We want a tower cooler for desktop processors, with a lit fan and a lit top, for people who build their own PC and have a window in the case. Plan on 100,000 a year. It has to carry 120 W all day in case air of 35 °C and keep the processor's lid below 75 °C. The cases we sell into leave 165 mm above the lid and have an opening behind the socket. Keep it under 135 mm wide and 700 g, not counting loose fitting parts. Memory sticks start 48 mm from the socket's centre and stand 33 mm above the board, and they must stay clear.

It must fit LGA 1700 (holes on a 78 mm square, lid 7 mm above the board), LGA 115x/1200 (75 mm square, 7.8 mm) and AM4 (90 x 54 mm, 8 mm). The processors want 150 to 300 N on the lid, whoever does the tightening. An ordinary screwdriver from above should do it once the board's back is prepared. The fan has to come off by hand, and the owner must be able to put in any standard 25 mm thick case fan of the same size. Fan and lights together get one 4-pin board header: 12 V, 1 A at most. People will grab the thing, so allow for 30 N on the fan, forward or down, and 20 N sideways on the top.

We stamp, mould and machine in house, and have regular suppliers for castings, extrusions, forgings, rubber, springs, turned parts, thermal parts, magnets, circuit boards, plating and painting. Take what you need from that.

**Design reasoning**

**What the brief comes down to**

- Heat: 75 - 35 = 40 K for 120 W, so 0.33 K/W from lid to air.
- Clamping: 150 to 300 N over lids that differ by 1 mm in height.
- Room: 165 mm up, 135 mm across, with 33 mm memory under the fan's front.
- Handling: 30 N on the fan and 20 N on the top.

**1. Getting 120 W up to the fins**

A solid aluminium core is the simplest riser. At 35 x 36 mm it would lose 120 x 0.041 / (200 x 0.00126) = 20 K below the lowest fin and about 24 K more up to the top one, which together is more than the whole 40 K. So heat pipes carry the heat.

Bought 6 mm copper pipes with a sintered wick are rated 40 W each. Three would run exactly at their rating. Four carry 30 W each. Each is a U with both legs in the fins, in two widths (legs at 42 and 36 mm from the centre), so that neighbouring legs do not stand straight behind each other in the air. The bend radii are 24 and 18 mm, three diameters or more.

**2. The contact with the lid**

The pipes are pressed flat in the grooves of an aluminium base and touch the lid themselves: 4 x 6 x 35 = 840 mm² of the 1,260 mm² face. A copper base of the same shape would add about 60 g, all the mass we have to spare. The base is extruded, because its grooves run straight through.

**3. Fin stack: area against mass and the screwdriver**

- 42 aluminium plates, 0.4 thick at 2.5 pitch, give about 0.40 m² with their collars. That is 300 W/m², or 7 to 10 K at 30 to 45 W/m²K.
- A pitch of 2.0 would need ten more fins, about 50 g.
- The stack is 45 deep because the AM4 screws stand 27 from the centre. Their 8.5 mm heads pass the top cover, which is as deep as the fins, by 0.25, and a driver shank up to 9 mm comes straight down. A 50 mm stack would leave room for only a 4 mm shank.
- Collars of 5.9 grip the 6 mm pipes without solder.

**4. A clamping load that no hand can change**

A plain M3 screw at 0.5 N m pulls about 0.5 / (0.2 x 0.003) = 830 N, and four would far exceed 300 N. Instead each screw runs into a post until its shoulder stops, and a spring sets the load.

The spring (1.1 wire, 6.9 mean diameter, 5 coils) has about 9 N/mm. Shortened by 5 mm it gives 45 N, or 180 N in all on LGA 1700. A lid 1 mm higher gives 54 N each, about 216 N. Posts are 10 high.

Arms of 2.5 mm steel reach the posts. The Intel pair has slots for both squares; a second pair serves AM4. The AM4 arm is the worst: 54 N at 27.5 mm beyond the base's end gives at most 158 MPa across its screw hole, against 355 MPa.

**5. Fan size, height and hold**

A 140 mm fan breaks the width limit, so the fan is 120 x 120 x 25 with holes on the standard 105 square. Its lower edge is 30 above the lid, 37 or more above the board.

Screws into 0.4 mm fins would not hold. Two ABS brackets are screwed to the fan, and their claws drop 1.2 into grooves in the stack's sides. Four rubber dampers, squeezed from 2.5 to 2, draw the claws tight and hold the fan up by friction. Spreading a leg frees it.

**6. Fan and motor**

- Nine polycarbonate blades span 28 to 33° of their 40° pitch, so none covers the next and the mould needs no slides. The milky hub and blades carry the light.
- Blade tips run 1.2 to 1.5 from the throat.
- The four-pole motor has one winding in series. Its air gap tapers from 0.8 to 0.4, so the rotor parks off its dead point.
- The magnet sits 0.8 behind the stator's middle and pulls the rotor forward, as the air does. The split washer therefore bears on the oiled bush.
- The frame is glass-filled PBT. Studded rubber pads stand 0.3 proud at its front corners.

**7. Light on the same plug**

Blocked, the winding draws 12 / (4 x 7.5) = 0.40 A, and the lights about 0.1 A, so one header feeds both. The top lamp's lead runs down a ninth row of collars. Its plug is 4.3 x 3.2, 5.4 across corners, and passes the 5.9 bore.

Fed from our fan's own plug, the top would go dark with another fan. So a short adapter lead goes on the header. Its far end has the pins of a header and takes any fan's plug, and the top lamp's branch starts at its near end. The lights' 0.1 A leave 0.9 A for the fan.

A milky diffuser sits under a black sheet cover with 1.1 mm slits. Four hooks catch under the top fin beside the outer pipes, where the fin is stiff. Sleeves round four pipe tips limit sideways movement.

**Making it**

- Fins: progressive die; one outline for all 42.
- Base: extrusion, sawn; skimmed and drilled with the pipes in. Needs even walls.
- Arms, backplate, cover: stamped; holes stay a thickness or more from the edges.
- Impeller, diffuser, insulators, frame, brackets: moulded, with draft and even walls. The frame takes four slides, the bracket one. Gates on impeller and diffuser sit in pockets 0.6 deep, so no stub lifts the label or cover.
- Laminations: compound die, so bore and outline run true.
- Yoke: drawn cup. Shaft: turned, hardened, ground.
- Pads: compression moulded. Dampers, labels, bearing cap: cut from sheet.
- Bought: pipes, screws, clips, posts, spacers, bush, washers, magnet, wire, pins, connectors. Springs are coiled, boards etched and placed.

**Assembly**

1. Press the pipes into the base; skim both together.
2. Press the fins down the eight legs, one at a time.
3. Screw on the Intel arms, with springs and captive screws, from below.
4. Screw the light board into the diffuser, drop its plug down the collars, snap the diffuser on and screw down the cover.
5. Close the insulators round the laminations, press in the pins, wind, and solder on the motor board.
6. Press the bush into the frame and glue on the stator.
7. Add thrust washer, rotor, split washer, cap, label and pads.
8. Screw on the brackets, stick on the dampers, clip the fan to the stack and join fan and top lamp to the adapter lead.
9. Test; pack with backplate, posts and AM4 arms.

**Check against the brief**

- 120 W with the lid below 75 °C: to be tested. The fins need 7 to 10 K of the 40 K; the shares of contact, pipes and warming air are still to be worked out.
- Height 165: met, 156. Width 135: met, 120.
- Mass 700 g: met, about 640 g; 750 g with the loose kit.
- Memory at 33 mm: met. The fan is 37 above the board and the arms end 45 from the centre.
- Sockets: met for all three hole patterns.
- 150 to 300 N: to be tested. On a rigid board it is 180 to 216 N. With board and arms flexing, the lowest LGA 1700 lid may get only 150 N, with nothing to spare. The springs must become 1 mm longer when free, which adds about 30 N and gives 252 N at most.
- Screwdriver from above: met on Intel. Missed on AM4 with an ordinary 100 mm blade: its handle meets the top cover, 132 above the screw head. We must pack a 150 mm one or ask the buyer. The fan comes off first for the front screws.
- Fan off by hand, standard replacement: met. On the adapter lead the top stays lit with any fan of up to 0.9 A.
- Header 1 A: met, 0.5 A with the rotor blocked.
- 100,000 a year: not shown. Pressing on 4.2 million fins singly needs a sum of press time.
- 30 N on the fan: to be tested. Friction is estimated at 45 N downwards; for a forward pull, calculate the claws' bending first.
- 20 N on the top: to be tested. The hooks and the soft top fin have little reserve. With 150 N on the lid the base tips, at 20 x 156 = 3,120 N mm against 150 x 18 = 2,700, so this too needs the longer springs.

Weak spots still open: the backplate bears only at the four holes, so an AM4 board may bow about 1.2 mm. It must get insulating pads that bear near the socket too. With its screw heads it stands 6.9 off the board and needs the case's opening. AM5 boards need other posts. Noise, bearing life and the motor's start from rest need samples.

design.py (build123d, millimetres) builds the pieces and their assembly, and ends with product, the parts list, where each made piece names the folder of its shop programs. Part 1 of 2:

FILE: design.py
"""Tower processor cooler: four heat pipes, a fin stack, a lit top cover and a lit 120 mm fan."""

from math import cos, radians, sin, sqrt, tan

from build123d import *


HEIGHT = 156
UP = (Align.CENTER, Align.CENTER, Align.MIN)
DOWN = (Align.CENTER, Align.CENTER, Align.MAX)
SIDES = (1, -1)
GATE_POCKET, GATE_SINK = 5, 0.6  # a pin gate tears off in a pocket, so its stub lifts no label or cover

# Fin stack
STACK_W, STACK_D = 115, 45
FIN_T, FIN_PITCH, FINS = 0.4, 2.5, 42
STACK_H = (FINS - 1) * FIN_PITCH + FIN_T
STACK_MIDDLE = 92.5
STACK_Z = STACK_MIDDLE - STACK_H / 2
STACK_TOP = STACK_Z + STACK_H
GROOVE_FROM, GROOVE_TO, GROOVE_DEPTH = 5, 10, 2.5  # side grooves for the brackets' claws
LOCK_FROM, LOCK_TO, LOCK_DEPTH, LOCK_RAMP = 44, 48, 2.5, 4  # notches in which the fins lock on each other
COLLAR_D, COLLAR_BAND = 5.9, 0.07  # sized by the collar's punch; the 6 mm pipes stretch each collar to their own size
LEAD_AT = (26, -7)  # the cover's lead runs down a spare row of collars
HOOK_HOLE, HOOK_OUT, HOOK_Y = 7, 8, 14  # the diffuser's hooks go in just outside the outer pipes, where the top fin is stiff

# Heat pipes and base
PIPE_D, PIPE_PITCH, PIPE_STRAIGHT = 6, 7.5, 36
PIPE_Z, PIPE_TOP, PIPE_TIP = 1.25, 151, 4
PIPE_BED, PIPE_GRIP = 6.5, 0.05  # a round pipe just passes its groove's mouth; pressed flat it swells behind the lips, to a D of the same girth
WIDE_LEG, NARROW_LEG = 42, 36
PIPES = [(leg, (k - 1.5) * PIPE_PITCH) for k, leg in enumerate([WIDE_LEG, NARROW_LEG] * 2)]
BASE_L, BASE_FACE, BASE_W, BASE_H, WING_T = 35, 36, 56, 8, 4
ARM_SCREW_X, ARM_SCREW_Y, M3, M3_CLEAR = 11, 23, 3, 3.4

# Socket mount for LGA 1700 (78 square), LGA 115x/1200 (75 square) and AM4 (90 x 54)
SOCKET, SOCKET_SMALL, AM4 = 78, 75, (90, 54)
LID_H, POST_H, POST_AF = 7, 10, 5.5  # above the board: an LGA 1700 lid (the others stand up to 1 higher), and the posts
ARM_T, ARM_W, ARM_SLOT, LOCK_WASHER_T = 2.5, 12, 4.5, 0.8
SPRING_WIRE, SPRING_D, SPRING_COILS, SPRING_FREE, SPRING_FITTED = 1.1, 8, 5, 16.5, 15
CLAMP_SEAT, CLAMP_SPARE = 3.5, 1.5  # a shoulder seats on its post with 45 N on the spring; a higher lid takes 1 of the rest, and gives 54 N
CLAMP_TRAVEL = CLAMP_SEAT + CLAMP_SPARE
STUD_D, STUD_COLLAR, STUD_THREAD, STUD_GROOVE, CLIP_T = 4, 5.5, 5, 3.2, 0.6
STUD_SHOULDER = BASE_H + ARM_T + SPRING_FITTED - CLAMP_SEAT - (POST_H - LID_H)
BACKPLATE = [(38, 14), (51, 22), (51, 31), (43, 45), (35, 45), (24, 33)]  # one quarter
BACKPLATE_T, BACKPLATE_WINDOW, BACKPLATE_WINDOW_R = 1.5, (52, 42), 8
SPACER_H = 3  # keeps the backplate off the socket's own plate and the solder tips; the board is clamped between spacers and posts
BACKPLATE_AT, AM4_ARMS_AT = (44, 94), [(82, 85), (100, 85)]

# Top cover
COVER_T, COVER_R, COVER_H, COVER_CORNER = 0.8, 0.8, 12, 3
COVER_SCREW_X, COVER_SCREW_HEAD, COVER_HOLE = 48, 5.5, 4.4
SLIT_W = 1.1
SLIT = [(-41.5, 0), (-17.5, 0), (0, -14), (14.5, -2.4)]  # and the same turned half round

# Diffuser and light board
DIFFUSER_H = HEIGHT - COVER_T - STACK_TOP
DIFFUSER_WALL, DIFFUSER_PLAY, POST = 1.5, 0.25, 2.8
HOOK_W, HOOK_T, HOOK_BARB, HOOK_PLAY = 3, 1.2, 1, 0.1
SLEEVE_BORE, SLEEVE_WALL = 6.4, 1  # round the four outer pipe tips
HEAD_ROOM = 4.6  # round a cover screw's head, so that it seats on the cover alone
LIGHT_L, LIGHT_W, BOARD_T, LIGHT_Z = 60, 26, 1, 2.5
LIGHT_SCREWS = [(-25, -7), (25, 7)]
LIGHT_HOLE, WIRE_PITCH = 2.4, 2.4
LACE_D, LACE_LOOP = 1.2, 5  # each core is laced through a plain hole before its pad, which takes a pull off the solder
LACES = [(LEAD_AT[0], LEAD_AT[1] + side * WIRE_PITCH / 2) for side in (-1, 1)]

# Fan frame; the fan's pieces stand on its rear face, z toward the inlet
FAN, FAN_T, FAN_CORNER, FAN_BEVEL = 120, 25, 6.5, 1
FAN_HOLES, FAN_HOLE = 105, 4.3  # standard 120 mm fan
FAN_Y, FAN_Z = -26.5, 90
THROAT_R, BARREL_R, FLANGE_T, FLANGE_TIP = 57.1, 59, 3.5, 2.9
NOTCH = [(24, 0), (27.5, 4), (29, 4), (33, 0)]  # along the side, and in from it
CELL_L, CELL_W, CELLS, LATTICE_RIB = 11.5, 9, (4, 2), 1
WEB_R, WEB_T = 69, 1.6
RIB_R, RIB_Z = 65, (9.5, 15.5)
RIB_END = [(BARREL_R - 0.5, 28), (RIB_R - 1.4, 31.5), (RIB_R, 37)]  # radius and angle where a rib runs into the barrel
DIMPLE_AT, DIMPLE_D = (29.5, 52.8), 2.6
PAD_EDGE, PAD_END, PAD_INNER_R, PAD_EYE, PAD_BEVEL, PAD_T = 57.8, 32, 60.3, 4.4, 4, 0.8
PIP_PITCH, PIP_D, PIP_H, PAD_PLAY = 1.7, 1.3, 0.3, 0.15
STRUT_ANGLE, STRUT_OFFSET, STRUT_W, CABLE_STRUT_W, STRUT_H = 30, 12, 3.5, 8, 3.5
CORE_D, CHANNEL_H, CHANNEL_FROM, MOTOR_WIRE_PITCH = 1.3, 2.3, 3, 2  # the lead's channel
BRIDGE_AT, BRIDGE_W, BRIDGE_WINDOW = 46, 2, 7
SEAT_T, TUBE_D, TUBE_FOOT, TUBE_TOP = 2, 9, 11, 16.5  # motor seat and bearing tube
CAP_SEAT_D, CAP_SEAT_H, BUSH_Z = 7.6, 1.7, 4.3
TUBE_BORE, CRUSH_RIBS, CRUSH, CRUSH_R = 6.4, 6, 0.06, 0.4  # the bush flattens round ribs; oil returns between them
WELL_D, LIP_D, LIP_T = 5.2, 3.6, 0.8  # a lip dams the oil in a well in front of the bush, which soaks it up again
KEY_W, KEY_R, KEY_ANGLE = 1.2, 5, 22.5  # turns the stator to the lead's window; off the poles' axes, so no sheet fits upside down

# Impeller
HUB_R, HUB_BOTTOM, HUB_TOP, HUB_WALL, HUB_EDGE, HUB_DRAFT = 21, 5.5, 22.8, 1.6, 1.3, 0.18
BLADES, BLADE_PHASE, TIP_R, BLADE_TOP, BLADE_DROP = 9, -106, 56, 21.3, 14
BLADE_ROWS = [(20.5, -0.5, 33), (29, 9.5, 29), (38, 19, 28), (48, 27.5, 28), (58, 36, 28)]  # radius, sweep, span
BLADE_THICK = [(0, -1.2), (0.9, -1.9), (0.9, -0.9)]  # from back to belly: leading edge, middle, trailing edge
LABEL_D, LABEL_T, ADHESIVE = 37.5, 0.2, 0.07

# Motor
SHAFT_D, SHAFT_Z, SHAFT_L, SHAFT_GROOVE, SHAFT_CHAMFER = 2.97, 2.5, 18.5, 2.2, 0.4
SHAFT_GROOVES, SHAFT_GROOVE_W = (1.1, 12.1, 16.3), 0.8  # for the split washer; to throw creeping oil into the well; to anchor it in the hub
BUSH_BORE, BUSH_D, BUSH_L, WASHER_T = 3, 6, 10, 0.5
BUSH_TOP, END_PLAY = BUSH_Z + BUSH_L, 0.2  # the rotor floats this much each way
YOKE_D, YOKE_T, YOKE_H, YOKE_R, YOKE_HOLE = 33, 0.6, 13.5, 2, 8
YOKE_TOP = HUB_TOP - HUB_WALL
MAGNET_BORE, MAGNET_H = 28.8, 10
MAGNET_Z = YOKE_TOP - YOKE_H  # behind the stator's middle: magnet and air both draw the split washer against the oiled bush
STATOR_R, STATOR_RING, STATOR_Z, LAMINATION_T, LAMINATIONS = 14, 12.5, 11.5, 0.5, 8
POLES, POLE_W, SHOE_R, SHOE_SPAN, SHOE_RELIEF = 4, 3.5, 12.4, 82, 0.4  # slots just wide enough to wind through, so they don't park the rotor on its dead point
STATOR_H = LAMINATIONS * LAMINATION_T
LINER, COIL_FROM, COIL_TO, COIL_T = 0.7, 7.3, 10.7, 1.7
PIN_D, PIN_L, PIN_R, PIN_ANGLES = 1, 10, 8.3, (45, 135)
MOTOR_BOARD_D, MOTOR_BOARD_HOLE, MOTOR_BOARD_Z = 38, TUBE_FOOT + 0.4, 3.7
CAP_D, CAP_T = 8, 1.5  # as cut; its seat squeezes it

# Side brackets, drawn about the fan's centre with the fan's rear face at y = 0
BRACKET_T, BRACKET_L, BRACKET_LEG, BRACKET_STRIP = 2, 111, 12.5, 5
STRIP_DRAFT = 0.06
EAR_L, EAR_FROM, EAR_TO = 12, 34, 57
EAR_SLOT = (5.4, 4.9)  # free along the bracket and close across it, so the screws set the claws' span
CLAW_Z, CLAW_W, CLAW_L, CLAW_BITE = 40, 9, 21, 1.2
DAMPER_X, DAMPER_W, DAMPER_L, DAMPER_T = 54, 5, 10, 2.5  # squeezed to 2: about 9 N each draws the claws tight and holds the fan at any height
SLOT_Z, SLOT_L, SLOT_W, SLOT_Y = 21.5, 26, 5.5, 6.5
EYE_D, EYE_Y = 4.4, 8

# Fan plug, and where it lies
PLUG_WAYS, PLUG_PITCH = 4, 2.54  # standard 4-pin fan header
PLUG_BODY, PLUG_NOSE = (11.5, 10.7, 6), (19, 10.2, 4.5)
PLUG_AT, PLUG_ANGLE = [(54, -60), (-12, -46)], -12  # the fan's own, and the adapter lead's, which goes on the board's header
ADAPTER_BODY, ADAPTER_PIN = (10, 10.2, 6), (5.5, 0.64, 0.64)  # the adapter lead's other end, a header for any fan's plug
ADAPTER_TONGUE, ADAPTER_TONGUE_Y = (7, 6, 1.2), 1.1
KEY_RIB, KEY_RIBS_Y = (7.5, 0.8, 1), (-2.4, 4.6)  # either side of the header's tongue

# Lamp connector, 2 ways, and where it lies
LAMP_PITCH, LAMP_PLUG, LAMP_SOCKET, LAMP_DEPTH = 1.25, (4, 4.3, 3.2), (9.5, 5.8, 4.4), 3  # the plug passes through the lead's collars
LAMP_AT, LAMP_ANGLE = (58, -2), 90


def polar(radius, angle):
    return radius * cos(radians(angle)), radius * sin(radians(angle))


def revolved(points):
    """A solid of revolution about z from (radius, z) corners."""
    with BuildPart(mode=Mode.PRIVATE) as body:
        with BuildSketch(Plane.XZ):
            Polygon(*points, align=None)
        revolve(axis=Axis.Z)
    return body.part


def ring(outer, inner, height):
    with BuildPart() as part:
        Cylinder(outer / 2, height, align=UP)
        Hole(inner / 2)
    return part.part


def split_ring(outer, inner, height, gap):
    with BuildPart() as part:
        add(ring(outer, inner, height))
        Box(outer, gap, height, align=(Align.MIN, Align.CENTER, Align.MIN), mode=Mode.SUBTRACT)
    return part.part


def gate_pocket(d=GATE_POCKET):
    """Sunk from z = 0; a wider one on the wall's other side keeps the wall even."""
    return revolved([(0, 0), (0, -GATE_SINK), (d / 2 - GATE_SINK, -GATE_SINK), (d / 2, 0)])


def round_four(points):
    """The corners of one quarter, mirrored into a whole outline."""
    half = points + [(-x, y) for x, y in reversed(points)]
    return half + [(-x, -y) for x, y in half]


# ---------------------------------------------------------------- heat sink

LOCK_Y = STACK_D / 2 - LOCK_DEPTH
FIN_OUTLINE = round_four([
    (STACK_W / 2, GROOVE_FROM), (STACK_W / 2 - GROOVE_DEPTH, GROOVE_FROM), (STACK_W / 2 - GROOVE_DEPTH, GROOVE_TO),
    (STACK_W / 2, GROOVE_TO), (STACK_W / 2, STACK_D / 2 - 1), (STACK_W / 2 - 1, STACK_D / 2), (LOCK_TO + LOCK_RAMP, STACK_D / 2),
    (LOCK_TO, LOCK_Y), (LOCK_FROM, LOCK_Y), (LOCK_FROM - LOCK_RAMP, STACK_D / 2)])
COLLARS = [LEAD_AT, *[(side * leg, y) for leg, y in PIPES for side in SIDES]]
HOOKS = [(side * (leg + HOOK_OUT), y) for leg, y in ((WIDE_LEG, -HOOK_Y), (NARROW_LEG, HOOK_Y)) for side in SIDES]


def make_fin_stack():
    with BuildPart() as stack:
        with BuildSketch(*[Plane.XY.offset(k * FIN_PITCH) for k in range(FINS)]):
            Polygon(*FIN_OUTLINE, align=None)
            with Locations(*HOOKS):
                Circle(HOOK_HOLE / 2, mode=Mode.SUBTRACT)
        extrude(amount=FIN_T)
        with BuildSketch():  # collars and folded locks reach from fin to fin
            with Locations(*COLLARS):
                Circle(COLLAR_D / 2 + FIN_T)
            with GridLocations(LOCK_FROM + LOCK_TO, 2 * LOCK_Y - FIN_T, 2, 2):
                Rectangle(LOCK_TO - LOCK_FROM, FIN_T)
        extrude(amount=STACK_H)
        with Locations(*COLLARS):
            Hole(COLLAR_D / 2)
    return stack.part


def make_heat_pipe(leg):
    with BuildPart() as pipe:
        with BuildLine(Plane.XZ) as path:
            FilletPolyline((-leg, PIPE_TOP - PIPE_TIP), (-leg, PIPE_Z), (leg, PIPE_Z), (leg, PIPE_TOP - PIPE_TIP), radius=leg - PIPE_STRAIGHT / 2)
        with BuildSketch(Plane(path.line @ 0, z_dir=path.line % 0)):
            Circle(PIPE_D / 2)
        sweep(path=path.line)
        with Locations((-leg, 0, PIPE_TOP - PIPE_TIP), (leg, 0, PIPE_TOP - PIPE_TIP)):
            Cone(PIPE_D / 2, 1.2, PIPE_TIP, align=UP)
        with Locations((0, 0, PIPE_Z)):
            Cylinder((PIPE_BED + PIPE_GRIP) / 2, BASE_L, rotation=(0, 90, 0))
        split(bisect_by=Plane.XY)  # the platen's flat runs out into the bends; it is then skimmed together with the base
    return pipe.part


def base_section(stock=0):
    """stock: what the skim takes off the contact face."""
    with BuildSketch(mode=Mode.PRIVATE) as section:
        with Locations((0, BASE_H)):
            Rectangle(BASE_W, WING_T, align=DOWN[1:])
            Rectangle(BASE_FACE, BASE_H + stock, align=DOWN[1:])
        fillet(section.vertices().filter_by(lambda v: v.Y > 1), 0.8)
        with Locations((0, PIPE_Z)), GridLocations(PIPE_PITCH, 0, len(PIPES), 1):
            Circle(PIPE_BED / 2, mode=Mode.SUBTRACT)
            Rectangle(PIPE_D, PIPE_D, align=DOWN[1:], mode=Mode.SUBTRACT)
    return section.sketch


def make_base():
    with BuildPart() as base:
        extrude(Plane.YZ * base_section(), BASE_L / 2, both=True)
        with GridLocations(2 * ARM_SCREW_X, 2 * ARM_SCREW_Y, 2, 2):
            Hole(M3_CLEAR / 2)
    return base.part


def arm_blank(span, reach):
    """An arm whose tips lie span apart and reach from the socket's centre."""
    with BuildSketch(mode=Mode.PRIVATE) as blank:
        with BuildLine(mode=Mode.PRIVATE) as spine:
            FilletPolyline((reach, -span / 2), (ARM_SCREW_Y, -ARM_SCREW_Y), (ARM_SCREW_Y, ARM_SCREW_Y), (reach, span / 2), radius=ARM_W)
        SlotArc(spine.wire(), ARM_W)
        with Locations((ARM_SCREW_Y, 0)), GridLocations(0, 2 * ARM_SCREW_X, 1, 2):
            Circle(M3 / 2, mode=Mode.SUBTRACT)  # tapped
    return blank.sketch


def socket_slot(a, b, width):
    """From the small Intel square to the large one, in the quarter of the signs a and b."""
    middle = (SOCKET + SOCKET_SMALL) / 4
    return SlotCenterPoint((a * middle, b * middle), (a * SOCKET / 2, b * SOCKET / 2), width, mode=Mode.PRIVATE)


def make_mounting_arm():
    with BuildPart() as arm:
        with BuildSketch():
            add(arm_blank(SOCKET, SOCKET / 2))
            add([socket_slot(1, side, ARM_SLOT) for side in SIDES], mode=Mode.SUBTRACT)
        extrude(amount=ARM_T)
    return arm.part


def make_am4_arm():
    with BuildPart() as arm:
        extrude(arm_blank(AM4[0], AM4[1] / 2), ARM_T, dir=(0, 0, 1))
        with Locations((AM4[1] / 2, 0)), GridLocations(0, AM4[0], 1, 2):
            Hole(ARM_SLOT / 2)
    return arm.part


def make_backplate():
    with BuildPart() as plate:
        with BuildSketch() as outline:
            Polygon(*round_four(BACKPLATE), align=None)
            fillet(outline.vertices(), 5)
            RectangleRounded(*BACKPLATE_WINDOW, BACKPLATE_WINDOW_R, mode=Mode.SUBTRACT)
            add([socket_slot(a, b, M3_CLEAR) for a in SIDES for b in SIDES], mode=Mode.SUBTRACT)
        extrude(amount=BACKPLATE_T)
        with GridLocations(*AM4, 2, 2):
            Hole(M3_CLEAR / 2)
    return plate.part


def make_post():
    with BuildPart() as post:
        with BuildSketch():
            RegularPolygon(POST_AF / 2, 6, major_radius=False, rotation=30)
        extrude(amount=POST_H)
        Hole(M3 / 2)
    return post.part


def make_clamp_spring():
    return ring(SPRING_D, SPRING_D - 2 * SPRING_WIRE, SPRING_FITTED)


def cross_recess(top, width, depth):
    with BuildPart(mode=Mode.PRIVATE) as recess:
        with BuildSketch(Plane.XY.offset(top)):
            Rectangle(width, width / 5)
            Rectangle(width / 5, width)
        extrude(amount=-depth)
        with Locations((0, 0, top)):
            Cone(width / 5, width / 2, depth, align=DOWN, mode=Mode.INTERSECT)
    return recess.part


def make_screw(d, length, head, head_h, point):
    """Pan head screw with a cross recess; point is the length of its tip."""
    with BuildPart() as screw:
        add(revolved([(0, -length), (max(d / 2 - point, d / 10), -length), (d / 2, point - length), (d / 2, 0), (head / 2, 0), (head / 2, head_h), (0, head_h)]))
        fillet(screw.edges().group_by(Axis.Z)[-1], head_h / 2)
        add(cross_recess(head_h, head / 2, head_h * 0.7), mode=Mode.SUBTRACT)
    return screw.part


def make_spring_screw():
    with BuildPart() as screw:
        add(make_screw(M3, STUD_SHOULDER + STUD_THREAD, 8.5, 3, 0.4))
        Cylinder(STUD_COLLAR / 2, SPRING_FITTED - CLAMP_TRAVEL, align=DOWN)  # guides the spring, and meets the arm only past the spare travel
        Cylinder(STUD_D / 2, STUD_SHOULDER, align=DOWN)
        with Locations((0, 0, -SPRING_FITTED - ARM_T - CLIP_T)):
            add(ring(STUD_D + 1, STUD_GROOVE, CLIP_T + 0.05), mode=Mode.SUBTRACT)
    return screw.part


# ---------------------------------------------------------------- top cover

def make_top_cover():
    bend = COVER_R + COVER_T
    with BuildPart() as cover:
        for plane, across, along in ((Plane.XZ, STACK_W, STACK_D), (Plane.YZ, STACK_D, STACK_W)):
            with BuildSketch(plane) as channel:  # two skirts at a time
                Rectangle(across, COVER_H, align=DOWN[1:])
                fillet(channel.vertices().group_by(Axis.Y)[-1], bend)
                with Locations((0, -COVER_T - COVER_H)):
                    RectangleRounded(across - 2 * COVER_T, 2 * COVER_H, COVER_R, mode=Mode.SUBTRACT)
            extrude(amount=along / 2 - COVER_CORNER, both=True)
        with BuildSketch() as top:
            Rectangle(STACK_W - 2 * bend, STACK_D - 2 * bend)
            chamfer(top.vertices(), COVER_CORNER - bend)
        extrude(amount=-COVER_T)
        with BuildSketch():  # light slits
            for side in SIDES:
                for a, b in zip(SLIT, SLIT[1:]):
                    SlotCenterPoint((Vector(a) + Vector(b)) * side / 2, Vector(b) * side, SLIT_W)
        extrude(amount=-COVER_T, mode=Mode.SUBTRACT)
        with GridLocations(2 * COVER_SCREW_X, 0, 2, 1):
            CounterSinkHole(COVER_HOLE / 2, COVER_SCREW_HEAD / 2, COVER_T, 90)
    return cover.part


def make_cover_screw():
    d, length, head = 2.9, 9.5, COVER_SCREW_HEAD
    with BuildPart() as screw:
        add(revolved([(0, -length), (0.3, -length), (d / 2, 2.3 - length), (d / 2, (d - head) / 2), (head / 2, 0), (0, 0)]))
        add(cross_recess(0, 3, 1.5), mode=Mode.SUBTRACT)
    return screw.part


HOOK_FACE = HOOK_Y + sqrt(HOOK_HOLE ** 2 - HOOK_W ** 2) / 2 - 0.05
HOOK_Z = -FIN_T - HOOK_PLAY
HOOK_WINDOW = [(HOOK_FACE, HOOK_Z), (HOOK_FACE + 2, HOOK_Z), (HOOK_FACE + 2.3, DIFFUSER_H), (HOOK_FACE - 0.15, DIFFUSER_H)]


def hook_plane(x, y):
    return Plane((x, 0, 0), x_dir=(0, y, 0), z_dir=(y, 0, 0))

def make_diffuser():
    length, width = (size - 2 * (COVER_T + DIFFUSER_PLAY) for size in (STACK_W, STACK_D))
    roof = DIFFUSER_H - DIFFUSER_WALL
    with BuildPart() as diffuser:
        with BuildSketch():
            RectangleRounded(length, width, 2)
        extrude(amount=DIFFUSER_H, taper=1)
        fillet(diffuser.edges().group_by(Axis.Z)[-1], 1)
        with BuildSketch():  # posts fill the cover's open corners
            with GridLocations(STACK_W - POST, STACK_D - POST, 2, 2):
                Circle(POST / 2)
        posts = extrude(amount=DIFFUSER_H, taper=0.6, mode=Mode.PRIVATE)
        add([post.fillet(0.6, post.edges().group_by(Axis.Z)[-1]) for post in posts.solids()])
        with BuildSketch():
            RectangleRounded(length - 2 * DIFFUSER_WALL, width - 2 * DIFFUSER_WALL, 1.5)
        extrude(amount=roof, taper=1, mode=Mode.SUBTRACT)
        add(Pos(0, 0, roof) * gate_pocket(GATE_POCKET + DIFFUSER_WALL))
        add(Pos(0, 0, DIFFUSER_H) * gate_pocket(), mode=Mode.SUBTRACT)
        with GridLocations(2 * COVER_SCREW_X, 0, 2, 1):  # bosses for the cover screws stand on the top fin
            Cone(2.8, 3, roof, align=UP)
            add(revolved([(0, 0), (1.15, 0), (1.25, roof), (1.3, DIFFUSER_H - 1), (HEAD_ROOM / 2, DIFFUSER_H), (0, DIFFUSER_H)]), mode=Mode.SUBTRACT)
        with Locations(*[(x, y, LIGHT_Z + BOARD_T) for x, y in LIGHT_SCREWS]):
            boss = roof - LIGHT_Z - BOARD_T
            Cone(2.2, 2.3, boss, align=UP)
            Cone(0.92, 0.85, boss, align=UP, mode=Mode.SUBTRACT)
        with Locations(*[(side * leg, y) for leg, y in (PIPES[0], PIPES[-1]) for side in SIDES]):  # the pipes take a push from the side off the hooks
            Cone(SLEEVE_BORE / 2 + SLEEVE_WALL - 0.1, SLEEVE_BORE / 2 + SLEEVE_WALL, roof, align=UP)
            Cone(SLEEVE_BORE / 2, SLEEVE_BORE / 2 - 0.1, roof, align=UP, mode=Mode.SUBTRACT)
        for at in HOOKS:  # hooks catch under the top fin; a window frees each barb
            with BuildSketch(hook_plane(*at)):
                Polygon(*HOOK_WINDOW, align=None)
            extrude(amount=HOOK_W / 2, both=True, mode=Mode.SUBTRACT)
            with BuildSketch(hook_plane(*at)):
                Polygon((HOOK_FACE - HOOK_T, HOOK_Z - 2), (HOOK_FACE - 0.3, HOOK_Z - 2), (HOOK_FACE + HOOK_BARB, HOOK_Z - 0.4), (HOOK_FACE + HOOK_BARB, HOOK_Z),
                        (HOOK_FACE, HOOK_Z), (HOOK_FACE - 0.15, DIFFUSER_H), (HOOK_FACE - HOOK_T - 0.2, DIFFUSER_H), align=None)
            extrude(amount=HOOK_W / 2, both=True)
    return diffuser.part


def make_light_board():
    with BuildPart() as board:
        Box(LIGHT_L, LIGHT_W, BOARD_T, align=UP)
        with Locations(*LIGHT_SCREWS):
            Hole(LIGHT_HOLE / 2)
        with Locations(*LACES):
            Hole(LACE_D / 2)
    return board.part


# ---------------------------------------------------------------- fan

CABLE_STRUT = Rot(0, 0, STRUT_ANGLE - 90) * Pos(0, STRUT_OFFSET)  # x runs outward along the strut
CHANNEL_W = 4 * CORE_D + 0.3
MOTOR_WIRES = [(CABLE_STRUT * Pos(CHANNEL_FROM, (k - 1.5) * MOTOR_WIRE_PITCH)).position for k in range(4)]


def pad_outline(play=0):
    with BuildSketch(mode=Mode.PRIVATE) as outline:
        edge, end = PAD_EDGE + play, PAD_END - play
        Polygon((end, end), (edge - PAD_BEVEL, end), (edge, end + PAD_BEVEL), (edge, FAN_HOLES / 2), (FAN_HOLES / 2, edge), (end + PAD_BEVEL, edge), (end, edge - PAD_BEVEL), align=None)
        Circle(PAD_INNER_R - play, mode=Mode.SUBTRACT)
        with Locations((FAN_HOLES / 2, FAN_HOLES / 2)):
            Circle(PAD_EYE - play, mode=Mode.SUBTRACT)
        with Locations((FAN_HOLES / 2 - 3 + play, FAN_HOLES / 2), (FAN_HOLES / 2, FAN_HOLES / 2 - 3 + play)):
            Rectangle(FAN, FAN, align=Align.MIN, mode=Mode.SUBTRACT)
        fillet(outline.vertices(), 0.6)
    return outline.sketch


def make_corner_pad():
    outline = pad_outline()
    field = offset(outline, -PIP_D / 2 - 0.05).face()
    grid = [at.position + outline.bounding_box().center() for at in HexLocations(PIP_PITCH / 2, 20, 18)]
    with BuildPart() as pad:
        extrude(outline, PAD_T)
        with Locations(*[at + (0, 0, PAD_T) for at in grid if field.is_inside(at)]):
            Cone(PIP_D / 2, PIP_D / 2 - 0.2, PIP_H, align=UP)
    return pad.part


def front_recesses():
    """A pad's bed and the dimple at each end of it."""
    with BuildSketch(mode=Mode.PRIVATE) as recesses:
        add(pad_outline(PAD_PLAY))
        with Locations(DIMPLE_AT, DIMPLE_AT[::-1]):
            Circle(DIMPLE_D / 2)
    return recesses.sketch


def lattice_panel():
    """One side's panel, facing +x: crossed ribs with the barrel as their floor."""
    depth, half = 7, NOTCH[0][0]
    with BuildSketch(mode=Mode.PRIVATE) as cell:
        Rectangle(CELL_L - LATTICE_RIB, CELL_W - LATTICE_RIB)
        for side in SIDES:
            SlotCenterPoint((0, 0), (CELL_L / 2, side * CELL_W / 2), LATTICE_RIB, mode=Mode.SUBTRACT)
    with BuildPart(mode=Mode.PRIVATE) as panel:
        with BuildSketch(Plane.XY.offset(2)):
            Polygon((FAN / 2, -half), (FAN / 2, half), (FAN / 2 - depth, half + 0.2), (FAN / 2 - depth, -half - 0.2), align=None)
        extrude(amount=FAN_T - 4)
        with BuildSketch(Plane.YZ.offset(FAN / 2)):
            with Locations((0, FAN_T / 2)), GridLocations(CELL_L, CELL_W, *CELLS):
                add(cell.sketch)
        extrude(amount=-depth, taper=1, mode=Mode.SUBTRACT)
    return panel.part


def corner_ribs():
    """The web and the two curved ribs between the flanges, in the first quarter."""
    with BuildPart(mode=Mode.PRIVATE) as ribs:
        with BuildSketch():
            with BuildLine():
                foot, crest, blend = [polar(*at) for at in RIB_END]
                ThreePointArc(foot, crest, blend)
                ThreePointArc(blend, polar(RIB_R, 45), blend[::-1])
                ThreePointArc(blend[::-1], crest[::-1], foot[::-1])
                Line(foot[::-1], foot)
            make_face()
        extrude(amount=FAN_T)
        add([revolved([(BARREL_R - 1, z - 0.7), (RIB_R + 1, z - 0.5), (RIB_R + 1, z + 0.5), (BARREL_R - 1, z + 0.7)]) for z in RIB_Z], mode=Mode.INTERSECT)
        with Locations(Location((*polar(WEB_R, 45), FAN_T / 2), 45)):
            Box(WEB_R - BARREL_R + 1, WEB_T, FAN_T - 4, align=(Align.MAX, Align.CENTER, Align.CENTER))
    return ribs.part


def waist():
    """The room between the flanges, opening outward for draft."""
    corner = FAN / sqrt(2)
    with BuildPart(mode=Mode.PRIVATE) as room:
        with BuildSketch(Plane.XZ) as section:
            Polygon((BARREL_R, FLANGE_T), (corner, FLANGE_TIP), (corner, FAN_T - FLANGE_TIP), (BARREL_R, FAN_T - FLANGE_T), align=None)
            fillet(section.vertices().group_by(Axis.X)[0], 0.8)
        revolve(axis=Axis.Z)
    return room.part


def motor_seat():
    """Seat, struts and bearing tube."""
    with BuildPart(mode=Mode.PRIVATE) as seat:
        for k in range(4):
            with BuildSketch():
                with Locations(Rot(0, 0, STRUT_ANGLE + 90 * k) * Pos(0, STRUT_OFFSET)):
                    Rectangle(BARREL_R, CABLE_STRUT_W if k == 3 else STRUT_W, align=(Align.MIN, Align.CENTER))
            extrude(amount=STRUT_H, taper=5)
        Cylinder(BARREL_R - 0.5, STRUT_H, align=UP, mode=Mode.INTERSECT)
        Cylinder(HUB_R - 1, STRUT_H, align=UP, mode=Mode.SUBTRACT)
        add(revolved([(0, 0), (HUB_R + 0.1, 0), (HUB_R, STRUT_H), (HUB_R - 1.4, STRUT_H), (HUB_R - 1.5, SEAT_T),
                      (TUBE_FOOT / 2 + 0.8, SEAT_T), (TUBE_FOOT / 2 + 0.75, MOTOR_BOARD_Z), (TUBE_FOOT / 2, MOTOR_BOARD_Z), (TUBE_FOOT / 2 - 0.1, STATOR_Z),
                      (TUBE_D / 2, STATOR_Z), (TUBE_D / 2 - 0.05, TUBE_TOP), (0, TUBE_TOP)]))
        with BuildSketch(Plane.XY.offset(STATOR_Z)):
            Rectangle(KEY_R, KEY_W, rotation=KEY_ANGLE, align=(Align.MIN, Align.CENTER))
        extrude(amount=TUBE_TOP - STATOR_Z, taper=0.6)
        add(revolved([(0, 0), (CAP_D / 2 + 0.1, 0), (CAP_SEAT_D / 2, 0.5), (CAP_SEAT_D / 2, CAP_SEAT_H), (TUBE_BORE / 2, CAP_SEAT_H), (TUBE_BORE / 2, BUSH_TOP),
                      (WELL_D / 2, BUSH_TOP), (WELL_D / 2, TUBE_TOP - LIP_T), (LIP_D / 2, TUBE_TOP - LIP_T), (LIP_D / 2, TUBE_TOP), (0, TUBE_TOP)]), mode=Mode.SUBTRACT)
        with PolarLocations(BUSH_D / 2 - CRUSH + CRUSH_R, CRUSH_RIBS), Locations((0, 0, BUSH_Z)):
            Cylinder(CRUSH_R, BUSH_L + 0.5, align=UP)
            Cone(CRUSH_R / 4, CRUSH_R, 1.5, align=DOWN)  # lead-in
    return seat.part


def make_fan_frame():
    with BuildPart() as frame:
        with BuildSketch():
            RectangleRounded(FAN, FAN, FAN_CORNER)
            for side in SIDES:
                with PolarLocations(FAN / 2, 4):
                    Polygon(*[(-deep, side * along) for along, deep in NOTCH[::side]], align=None, mode=Mode.SUBTRACT)
        extrude(amount=FAN_T)
        chamfer(frame.edges().group_by(Axis.Z)[-1], FAN_BEVEL)
        add(waist(), mode=Mode.SUBTRACT)
        panel, ribs = lattice_panel(), corner_ribs()
        with PolarLocations(0, 4):
            add(panel)
            add(ribs)
        Cone(THROAT_R, THROAT_R + FAN_T * tan(radians(1)), FAN_T, align=UP, mode=Mode.SUBTRACT)
        add(motor_seat())
        with GridLocations(FAN_HOLES, FAN_HOLES, 2, 2):
            Hole(FAN_HOLE / 2)
        recesses = front_recesses()
        with BuildSketch(Plane.XY.offset(FAN_T)):
            with PolarLocations(0, 4):
                add(recesses)
        extrude(amount=-PAD_T, mode=Mode.SUBTRACT)
        with BuildSketch():  # channel for the lead, opening under the motor board
            with Locations(CABLE_STRUT * Pos(CHANNEL_FROM, 0)):
                Rectangle(FAN, CHANNEL_W, align=(Align.MIN, Align.CENTER))
                RectangleRounded(4, 4 * MOTOR_WIRE_PITCH, 1)
        extrude(amount=CHANNEL_H, mode=Mode.SUBTRACT)
        with Locations(CABLE_STRUT * Pos(BRIDGE_AT, 0)):  # the lead weaves over a bridge, which takes a pull off the solder
            Box(BRIDGE_WINDOW, CHANNEL_W, STRUT_H, align=UP, mode=Mode.SUBTRACT)
            Box(BRIDGE_W, CHANNEL_W + 1, CHANNEL_H, align=UP)
    return frame.part


def blade_sections():
    """For each row: its plane, and the control points of the blade's back and belly from leading to trailing edge."""
    for radius, sweep_angle, span in BLADE_ROWS:
        out, half = polar(radius, span / 2)
        middle = BLADE_PHASE + sweep_angle - span / 2
        plane = Plane((*polar(out, middle), 0), x_dir=(*polar(1, middle + 90), 0), z_dir=(*polar(1, middle), 0))
        back = [Vector(half, BLADE_TOP), Vector(-0.1 * half, BLADE_TOP - 1), Vector(-half, BLADE_TOP - BLADE_DROP)]
        yield plane, back, [point + step for point, step in zip(back, BLADE_THICK)]


def blade():
    with BuildPart(mode=Mode.PRIVATE) as part:
        for plane, back, belly in blade_sections():
            with BuildSketch(plane):
                with BuildLine():
                    Bezier(*back)
                    Polyline(back[-1], (back[-1].X, belly[-1].Y), belly[-1])
                    Bezier(*belly[::-1])
                    Line(belly[0], back[0])
                make_face()
        loft()
        Cylinder(TIP_R, FAN_T, align=UP, mode=Mode.INTERSECT)
    return part.part


def under_blade():
    """All that lies below a blade's middle, a little past its edges: the mould parts here."""
    with BuildPart(mode=Mode.PRIVATE) as part:
        for plane, back, belly in blade_sections():
            lead, bow, trail = [(high + low) / 2 for high, low in zip(back, belly)]
            ahead, behind = lead.X + 0.25, back[-1].X - 0.25
            with BuildSketch(plane):
                with BuildLine():
                    Bezier(lead, bow, trail)
                    Polyline(trail, (behind, trail.Y), (behind - 0.1, 0), (ahead + 0.3, 0), (ahead, lead.Y), lead)
                make_face()
        loft()
    return part.part


def hub_pad_cone():
    # Under the blades the hub's draft runs the other way
    return revolved([(0, HUB_BOTTOM), (HUB_R + 0.04, HUB_BOTTOM), (HUB_R + 0.04 + HUB_DRAFT, HUB_TOP), (0, HUB_TOP)])


def make_impeller():
    inner, boss = HUB_R - HUB_WALL, TUBE_TOP + WASHER_T + END_PLAY
    with BuildPart() as impeller:
        add(revolved([(0, YOKE_TOP), (inner - 0.2, YOKE_TOP), (inner, HUB_BOTTOM), (HUB_R, HUB_BOTTOM), (HUB_R - HUB_DRAFT, HUB_TOP), (0, HUB_TOP)]))
        fillet(impeller.edges().group_by(Axis.Z)[-1], HUB_EDGE)
        add(revolved([(0, boss), (3.2, boss), (3.3, YOKE_TOP), (0, YOKE_TOP)]))
        add(Pos(0, 0, HUB_TOP) * gate_pocket(), mode=Mode.SUBTRACT)
        with BuildSketch(Plane.XY.offset(YOKE_TOP)):  # ribs centre the yoke and let the light past it
            with PolarLocations(YOKE_D / 2 + 0.02, BLADES):
                Rectangle(3.2, 1.2, align=(Align.MIN, Align.CENTER))
        extrude(amount=-9, taper=0.6)
        one = blade() + (under_blade() & hub_pad_cone())
        with PolarLocations(0, BLADES):
            add(one)
        add(Pos(0, 0, SHAFT_Z) * make_shaft(), mode=Mode.SUBTRACT)
    return impeller.part


def make_label():
    with BuildPart() as label:
        Cylinder(LABEL_D / 2, LABEL_T, align=UP)
    return label.part


# ---------------------------------------------------------------- motor

def make_shaft():
    with BuildPart() as shaft:
        Cylinder(SHAFT_D / 2, SHAFT_L, align=UP)
        chamfer(shaft.edges().filter_by(GeomType.CIRCLE), SHAFT_CHAMFER)
        groove = ring(SHAFT_D + 1, SHAFT_GROOVE, SHAFT_GROOVE_W)
        with Locations(*[(0, 0, z) for z in SHAFT_GROOVES]):
            add(groove, mode=Mode.SUBTRACT)
    return shaft.part


def make_yoke():
    with BuildPart() as yoke:
        Cylinder(YOKE_D / 2, YOKE_H, align=DOWN)
        fillet(yoke.edges().group_by(Axis.Z)[-1], YOKE_R + YOKE_T)
        offset(amount=-YOKE_T, openings=yoke.faces().sort_by(Axis.Z)[0])
        Hole(YOKE_HOLE / 2)
    return yoke.part


def make_lamination():
    half = SHOE_SPAN / 2
    with BuildSketch() as shoe:  # the air gap widens to one side, so the rotor always starts the same way
        with BuildLine():
            outer = ThreePointArc(polar(STATOR_R - SHOE_RELIEF, -half), (STATOR_R - SHOE_RELIEF / 4, 0), polar(STATOR_R, half))
            inner = ThreePointArc(polar(SHOE_R, -half), (SHOE_R, 0), polar(SHOE_R, half))
            Line(outer @ 0, inner @ 0)
            Line(outer @ 1, inner @ 1)
        make_face()
        fillet(shoe.vertices(), 0.3)
        Rectangle(SHOE_R + 0.5, POLE_W, align=(Align.MIN, Align.CENTER))
    with BuildPart() as lamination:
        with BuildSketch():
            with PolarLocations(0, POLES):
                add(shoe.sketch)
            Circle(STATOR_RING / 2)
            Circle(TUBE_D / 2 + 0.04, mode=Mode.SUBTRACT)
            with Locations(Rot(0, 0, KEY_ANGLE)):
                RectangleRounded(KEY_R + 0.2, KEY_W + 0.1, 0.25, align=(Align.MIN, Align.CENTER), mode=Mode.SUBTRACT)
        extrude(amount=LAMINATION_T)
    return lamination.part


def make_insulator():
    """Half of the coil former; z = 0 is the middle of the stator."""
    deck, cheek = STATOR_H / 2 + LINER, STATOR_H / 2 + LINER + COIL_T + 0.2
    with BuildPart() as insulator:
        with BuildSketch():
            with PolarLocations(0, POLES):
                Rectangle(COIL_TO + 0.4, POLE_W + 2 * LINER + 0.1, align=(Align.MIN, Align.CENTER))
        extrude(amount=deck)
        with BuildSketch():
            RectangleRounded(2 * COIL_FROM, 2 * COIL_FROM, 1)
            with PolarLocations(COIL_TO, POLES):
                Rectangle(0.8, POLE_W + 2 * (LINER + COIL_T), align=(Align.MIN, Align.CENTER))
        extrude(amount=cheek, taper=0.6)
        with PolarLocations(0, POLES):
            Box(STATOR_R, POLE_W + 0.1, STATOR_H / 2, align=(Align.MIN, Align.CENTER, Align.MIN), mode=Mode.SUBTRACT)
        Cone(STATOR_RING / 2 + 0.05, STATOR_RING / 2 + 0.11, cheek, align=UP, mode=Mode.SUBTRACT)
        with PolarLocations(PIN_R, POLES, PIN_ANGLES[0]):
            Hole(PIN_D / 2 - 0.025)
    return insulator.part


def make_coil():
    wide, high = POLE_W + 2 * LINER + 0.1, STATOR_H + 2 * LINER
    with BuildPart() as coil:
        with BuildSketch(Plane.YZ.offset(COIL_FROM)):
            RectangleRounded(wide + 2 * COIL_T, high + 2 * COIL_T, COIL_T)
            Rectangle(wide, high, mode=Mode.SUBTRACT)
        extrude(amount=COIL_TO - COIL_FROM)
    return coil.part


def make_terminal_pin():
    with BuildPart() as pin:
        Cylinder(PIN_D / 2, PIN_L, align=UP)
    return pin.part


def make_motor_board():
    with BuildPart() as board:
        add(ring(MOTOR_BOARD_D, MOTOR_BOARD_HOLE, BOARD_T))
        with Locations(*[polar(PIN_R, angle) for angle in PIN_ANGLES]):
            Hole(PIN_D / 2 + 0.1)
    return board.part


def make_bearing_cap():
    with BuildPart() as cap:
        Cylinder(CAP_D / 2, CAP_T, align=UP)
    return cap.part


# ---------------------------------------------------------------- fan bracket and plug

def ear_slots():
    with BuildSketch(mode=Mode.PRIVATE) as slots:
        with Locations((FAN_HOLES / 2, 0)), GridLocations(0, FAN_HOLES, 1, 2):
            SlotOverall(*EAR_SLOT, rotation=90)
    return slots.sketch


def make_fan_bracket():
    outer, inner = FAN / 2, FAN / 2 - BRACKET_T
    catch, flank = -GROOVE_TO - FAN_Y, STACK_W / 2
    barb = flank - CLAW_BITE
    with BuildPart() as bracket:
        with BuildSketch(Plane.XZ) as plate:  # the strip behind the fan, with two ears that each take a screw and a damper
            with Locations((outer, 0)):
                Rectangle(BRACKET_STRIP, BRACKET_L, align=(Align.MAX, Align.CENTER))
                with GridLocations(0, EAR_FROM + EAR_TO, 1, 2):
                    Rectangle(EAR_L, EAR_TO - EAR_FROM, align=(Align.MAX, Align.CENTER))
            fillet(plate.vertices().group_by(Axis.X)[0], 4)
            add(ear_slots(), mode=Mode.SUBTRACT)
        extrude(amount=-BRACKET_T - 0.1)
        with BuildSketch(Plane.XY):  # draft behind the strip
            Polygon((inner, BRACKET_T + STRIP_DRAFT), (inner, BRACKET_LEG), (outer - EAR_L, BRACKET_LEG), (outer - EAR_L, BRACKET_T - STRIP_DRAFT), align=None)
        extrude(amount=FAN, both=True, mode=Mode.SUBTRACT)
        with BuildSketch(Plane.YZ.offset(inner)):
            Rectangle(BRACKET_LEG, BRACKET_L, align=(Align.MIN, Align.CENTER))
            with Locations((SLOT_Y, 0)), GridLocations(0, 2 * SLOT_Z, 1, 2):
                RectangleRounded(SLOT_W, SLOT_L, 0.6, mode=Mode.SUBTRACT)
            with Locations((EYE_Y, 0)):
                Circle(EYE_D / 2, mode=Mode.SUBTRACT)
        extrude(amount=BRACKET_T)
        with BuildSketch(*[Plane.XY.offset(side * CLAW_Z) for side in SIDES]):
            Polygon((outer, BRACKET_LEG), (outer, CLAW_L), (outer - 0.8, CLAW_L), (flank + 0.5, CLAW_L - 0.8), (barb, catch + 0.4), (barb, catch),
                    (flank, catch), (flank, catch - 2), (inner, BRACKET_LEG), align=None)
        extrude(amount=CLAW_W / 2, both=True)
        fillet(bracket.edges().filter_by(Axis.Z).filter_by(lambda e: e.center().X > outer - 0.01 and e.center().Y < 0.01), 1)
    return bracket.part


def make_damper():
    with BuildPart() as damper:
        with BuildSketch():
            RectangleRounded(DAMPER_W, DAMPER_L, 1)
        extrude(amount=DAMPER_T)
    return damper.part

def make_fan_plug():
    """The leads enter at x = 0."""
    with BuildPart() as plug:
        for sizes in (PLUG_BODY, PLUG_NOSE):
            Box(*sizes, align=(Align.MAX, Align.CENTER, Align.MIN))
        with Locations((-PLUG_NOSE[0], 0, PLUG_NOSE[2] / 2)), GridLocations(0, PLUG_PITCH, 1, PLUG_WAYS):
            Box(12, 1, 1, mode=Mode.SUBTRACT)
        with Locations(*[(-PLUG_NOSE[0], y, PLUG_NOSE[2]) for y in KEY_RIBS_Y]):
            Box(*KEY_RIB, align=(Align.MIN, Align.CENTER, Align.MIN))
    return plug.part


def make_adapter_socket():
    """Drawn about the fan plug that sits on its pins, with its tongue between that plug's ribs."""
    with BuildPart() as socket:
        with Locations((-PLUG_NOSE[0], 0, 0)):
            Box(*ADAPTER_BODY, align=(Align.MAX, Align.CENTER, Align.MIN))
        with Locations((-PLUG_NOSE[0], ADAPTER_TONGUE_Y, PLUG_NOSE[2])):
            Box(*ADAPTER_TONGUE, align=(Align.MIN, Align.CENTER, Align.MIN))
        with Locations((-PLUG_NOSE[0], 0, PLUG_NOSE[2] / 2)), GridLocations(0, PLUG_PITCH, 1, PLUG_WAYS):
            Box(*ADAPTER_PIN, align=(Align.MIN, Align.CENTER, Align.CENTER))
    return socket.part


def make_lamp_plug():
    """Its nose is at x = 0, and the leads enter at the other end."""
    with BuildPart() as plug:
        Box(*LAMP_PLUG, align=(Align.MIN, Align.CENTER, Align.CENTER))
    return plug.part


def make_lamp_socket():
    """Its mouth looks along x, and the plug bottoms at x = 0."""
    with BuildPart() as socket:
        with Locations((LAMP_DEPTH, 0, 0)):
            Box(*LAMP_SOCKET, align=(Align.MAX, Align.CENTER, Align.CENTER))
        add(make_lamp_plug(), mode=Mode.SUBTRACT)
    return socket.part


if __name__ == "__main__":
    fan = Location((0, FAN_Y, FAN_Z), (90, 0, 0))
    at_fan = lambda z: fan * Pos(0, 0, z)
    stator_mid = at_fan(STATOR_Z + STATOR_H / 2)
    plugs_at = [Location((*at, 0), PLUG_ANGLE) for at in PLUG_AT]
    lamp_at = Location((*LAMP_AT, LAMP_SOCKET[2] / 2), LAMP_ANGLE)
    posts = [(a * SOCKET / 2, b * SOCKET / 2) for b in SIDES for a in SIDES]
    arm_top, screw_head = BASE_H + ARM_T, 2.4
    kit = Pos(*BACKPLATE_AT, screw_head)
    arm_holes = [(a * ARM_SCREW_X, b * ARM_SCREW_Y) for b in SIDES for a in SIDES]
    fan_holes = [(a * FAN_HOLES / 2, FAN_Z + b * FAN_HOLES / 2) for a in SIDES for b in SIDES]
    wide_pipe, narrow_pipe, arm, spring, spring_screw, clip = (
        make_heat_pipe(WIDE_LEG), make_heat_pipe(NARROW_LEG), make_mounting_arm(), make_clamp_spring(), make_spring_screw(), split_ring(7, STUD_GROOVE, CLIP_T, 2.7))
    arm_screw, post_screw = [Rot(180, 0, 0) * make_screw(M3, length, 5.6, screw_head, 0.36) for length in (8, 10)]
    board_screw, fan_screw, cover_screw = make_screw(2.2, 6.5, 4.2, 1.8, 1.8), make_screw(4.8, 8, 7, 1.5, 0.7), make_cover_screw()
    am4_arm, post, damper, fan_plug = make_am4_arm(), make_post(), make_damper(), make_fan_plug()
    pad, label, lamination, insulator, coil, pin, bracket = (
        make_corner_pad(), make_label(), make_lamination(), make_insulator(), make_coil(), make_terminal_pin(), make_fan_bracket())

    assembly = Compound(children=[
        make_base(),  # Base-1
        *[Pos(0, y, 0) * wide_pipe for leg, y in PIPES if leg == WIDE_LEG],  # Wide heat pipe
        *[Pos(0, y, 0) * narrow_pipe for leg, y in PIPES if leg == NARROW_LEG],  # Narrow heat pipe
        Pos(0, 0, STACK_Z) * make_fin_stack(),  # Fin stack-1
        *[Location((0, 0, BASE_H), 90 * side) * arm for side in SIDES],  # Mounting arm
        *[Pos(x, y, BASE_H - WING_T - LOCK_WASHER_T) * split_ring(6.2, 3.1, LOCK_WASHER_T, 0.3) for x, y in arm_holes],  # Lock washer
        *[Pos(x, y, BASE_H - WING_T - LOCK_WASHER_T) * arm_screw for x, y in arm_holes],  # Arm screw
        *[Pos(x, y, arm_top) * spring for x, y in posts],  # Clamp spring
        *[Pos(x, y, arm_top + SPRING_FITTED) * spring_screw for x, y in posts],  # Spring screw
        *[Pos(x, y, BASE_H - CLIP_T) * clip for x, y in posts],  # Clip
        kit * make_backplate(),  # Backplate-1
        *[kit * Pos(x, y, 0) * post_screw for x, y in posts],  # Post screw
        *[kit * Pos(x, y, BACKPLATE_T) * ring(6, 3.2, SPACER_H) for x, y in posts],  # Spacer
        *[kit * Pos(x, y, BACKPLATE_T + SPACER_H) * post for x, y in posts],  # Post
        *[Pos(*at) * am4_arm for at in AM4_ARMS_AT],  # AM4 arm
        Pos(0, 0, STACK_TOP) * make_diffuser(),  # Diffuser-1
        Pos(0, 0, STACK_TOP + LIGHT_Z) * make_light_board(),  # Light board-1
        *[Location((x, y, STACK_TOP + LIGHT_Z), (180, 0, 0)) * board_screw for x, y in LIGHT_SCREWS],  # Board screw
        Pos(0, 0, HEIGHT) * make_top_cover(),  # Top cover-1
        *[Pos(side * COVER_SCREW_X, 0, HEIGHT) * cover_screw for side in SIDES],  # Cover screw
        fan * make_fan_frame(),  # Fan frame-1
        *[at_fan(FAN_T - PAD_T) * Rot(0, 0, 90 * k) * pad for k in range(4)],  # Corner pad
        at_fan(BUSH_Z) * ring(BUSH_D, BUSH_BORE, BUSH_L),  # Sleeve bearing-1
        at_fan(MOTOR_BOARD_Z) * make_motor_board(),  # Motor board-1
        *[at_fan(STATOR_Z + k * LAMINATION_T) * lamination for k in range(LAMINATIONS)],  # Lamination
        *[stator_mid * Rot(turn, 0, 0) * insulator for turn in (180, 0)],  # Insulator
        *[stator_mid * Rot(0, 0, 90 * k) * coil for k in range(POLES)],  # Coil
        *[fan * Pos(*polar(PIN_R, angle), MOTOR_BOARD_Z - 0.7) * pin for angle in PIN_ANGLES],  # Terminal pin
        fan * make_impeller(),  # Impeller-1
        at_fan(SHAFT_Z) * make_shaft(),  # Shaft-1
        at_fan(YOKE_TOP) * make_yoke(),  # Yoke-1
        at_fan(MAGNET_Z) * ring(YOKE_D - 2 * YOKE_T - 0.1, MAGNET_BORE, MAGNET_H),  # Magnet ring-1
        at_fan(TUBE_TOP) * ring(7, 3.2, WASHER_T),  # Thrust washer-1
        at_fan(SHAFT_Z + SHAFT_GROOVES[0]) * split_ring(5, SHAFT_GROOVE, WASHER_T, 0.2),  # Split washer-1
        at_fan(CAP_SEAT_H - CAP_T) * make_bearing_cap(),  # Bearing cap-1
        *[at_fan(z) * label for z in (HUB_TOP + ADHESIVE, -LABEL_T - ADHESIVE)],  # Label
        *[Location((0, FAN_Y, FAN_Z), (0, turn, 0)) * bracket for turn in (0, 180)],  # Fan bracket
        *[Location((x, FAN_Y + BRACKET_T, z), (-90, 0, 0)) * fan_screw for x, z in fan_holes],  # Fan screw
        *[Location((a * DAMPER_X, FAN_Y + BRACKET_T, FAN_Z + b * CLAW_Z), (-90, 0, 0)) * damper for a in SIDES for b in SIDES],  # Damper
        *[at * fan_plug for at in plugs_at],  # Fan plug
        plugs_at[0] * make_adapter_socket(),  # Adapter socket-1
        lamp_at * make_lamp_socket(),  # Lamp socket-1
        lamp_at * make_lamp_plug(),  # Lamp plug-1
    ])

    def copies(name, count):
        return [f"{name}-{k + 1}" for k in range(count)]

    def in_fan(x, y, z):
        return list((fan * Pos(x, y, z)).position)

    def fan_lead(k):
        """One core of the flat lead: from its hole in the motor board, along the strut, over the floor to the plug."""
        core, hole, outward = (k - 1.5) * CORE_D, MOTOR_WIRES[k], list(Vector(1, 0, 0).rotate(Axis.Y, 90 - STRUT_ANGLE))
        weave = [(10, -1), (BRIDGE_AT - 4.5, -1), (BRIDGE_AT, 1.2), (BRIDGE_AT + 4.5, -1), (79, -1)]
        strut = [in_fan(*(CABLE_STRUT * Pos(x, core, CHANNEL_H + lift * CORE_D / 2)).position) for x, lift in weave]
        floor = [([72, -37 - core / 2, 15 + core], [1, -0.7, -0.7]), ([82, -51, 6.5 + core], [-0.1, -1, -0.3]),
                 ([72, -62, 3.5 + core], [-1, 0.1, 0])]
        return [(in_fan(hole.X, hole.Y, MOTOR_BOARD_Z), [0, 1, 0]), *[(at, outward) for at in strut], *floor, in_plug(0, k, 2.5)]

    def adapter_lead(k):
        """From the pins under the fan's plug to the plug for the board's header."""
        return [in_plug(0, k, 2.5, -PLUG_NOSE[0] - ADAPTER_BODY[0]), in_plug(1, k, 2.5)]

    def light_lead(k):
        x, y, core, lace, board = *LEAD_AT, k - 0.5, LACES[k][1], STACK_TOP + LIGHT_Z
        return [([x - LACE_LOOP, lace, board + BOARD_T], above), ([x - LACE_LOOP / 2, lace, board + BOARD_T + LACE_LOOP / 2], [1, 0, 0]), ([x, lace, board + BOARD_T], below),
                ([x, lace, board], below), ([x, y + core, STACK_TOP - 2], below), ([x, y + core, STACK_Z - 1], below),
                ([x + core, 8, 27], [0.2, 1, -0.4]), ([40, 22 - core, 20], [1, 0.1, -0.4]), ([58 - core, 16, 6], [0.2, -1, -0.6]), in_lamp(k, LAMP_PLUG[0], front)]

    def branch_lead(k):
        """Between the lamp's socket and the adapter lead's plug, whose first two contacts it shares."""
        core = k - 0.5
        return [in_lamp(k, LAMP_DEPTH - LAMP_SOCKET[0], front), ([48, -22 + core, 11], [-1, -0.4, 0.7]), ([32 + core, -31, 19], [-0.3, -1, 0]),
                ([31 + core, -43, 14], [0, -0.5, -1]), ([24, -46 + core, 5], [-1, 0, -0.3]),
                ([6, -45, 5.5 + core], [-1, 0, 0]), in_plug(1, k, 4.2)]

    def in_lamp(k, x, way):
        return list((lamp_at * Pos(x, (k - 0.5) * LAMP_PITCH, 0)).position), way

    def in_plug(plug, k, z, x=0):
        return list((plugs_at[plug] * Pos(x, (1.5 - k) * PLUG_PITCH, z)).position), [*polar(-1, PLUG_ANGLE), 0]

    def coil_end(k, side):
        """Where the wire leaves coil k, on the face toward the board."""
        return in_fan(*(Rot(0, 0, 90 * k) * Pos(9, 2 * side, STATOR_Z - LINER - COIL_T)).position)

    pin_wraps = [in_fan(*polar(PIN_R, angle), STATOR_Z - 3.5) for angle in PIN_ANGLES]
    links = zip([pin_wraps[0], *[coil_end(k, -1) for k in (0, 3, 2, 1)]], [*[coil_end(k, 1) for k in (0, 3, 2)], coil_end(1, -0.5), pin_wraps[1]])
    pipes = copies("Wide heat pipe", 2) + copies("Narrow heat pipe", 2)
    laminations, coils, pins = copies("Lamination", LAMINATIONS), copies("Coil", POLES), copies("Terminal pin", 2)
    above, below, front, behind = [0, 0, 1], [0, 0, -1], [0, -1, 0], [0, 1, 0]

    def put(names, side, travel):
        return {"put": [names] if isinstance(names, str) else names, "from": side, "travel": travel}

    def thread(d, pitch, start, end, male=True):
        return [{"male": male, "d": d, "pitch": pitch, "from": [0, 0, start], "to": [0, 0, end]}]

    product = {
        "name": "Tower processor cooler",
        "yearly": 100000,
        "part_of": "desktop computer",
        "pieces": {
            "Base": {"folder": "base", "material": "aluminium 6063-T6", "finish": "aluminium"},
            "Fin stack": {"folder": "fin_stack", "material": "aluminium 1050-H14", "finish": "aluminium"},
            "Mounting arm": {"folder": "mounting_arm", "material": "structural steel S355", "finish": "nickel"},
            "AM4 arm": {"folder": "am4_arm", "material": "structural steel S355", "finish": "nickel"},
            "Backplate": {"folder": "backplate", "material": "steel DC01", "finish": "black paint"},
            "Clamp spring": {"folder": "clamp_spring", "material": "spring steel", "finish": "steel"},
            "Diffuser": {"folder": "diffuser", "material": "PC", "finish": "#e4e2f0 translucent plastic"},
            "Light board": {"folder": "light_board", "material": "FR4", "finish": "white plastic"},
            "Top cover": {"folder": "top_cover", "material": "aluminium 5052-H32", "finish": "#2e2d35 paint"},
            "Fan frame": {"folder": "fan_frame", "material": "PBT-GF30", "finish": "#38373f plastic"},
            "Corner pad": {"folder": "corner_pad", "material": "rubber EPDM", "finish": "#38373f rubber"},

            "Motor board": {"folder": "motor_board", "material": "FR4", "finish": "white plastic"},
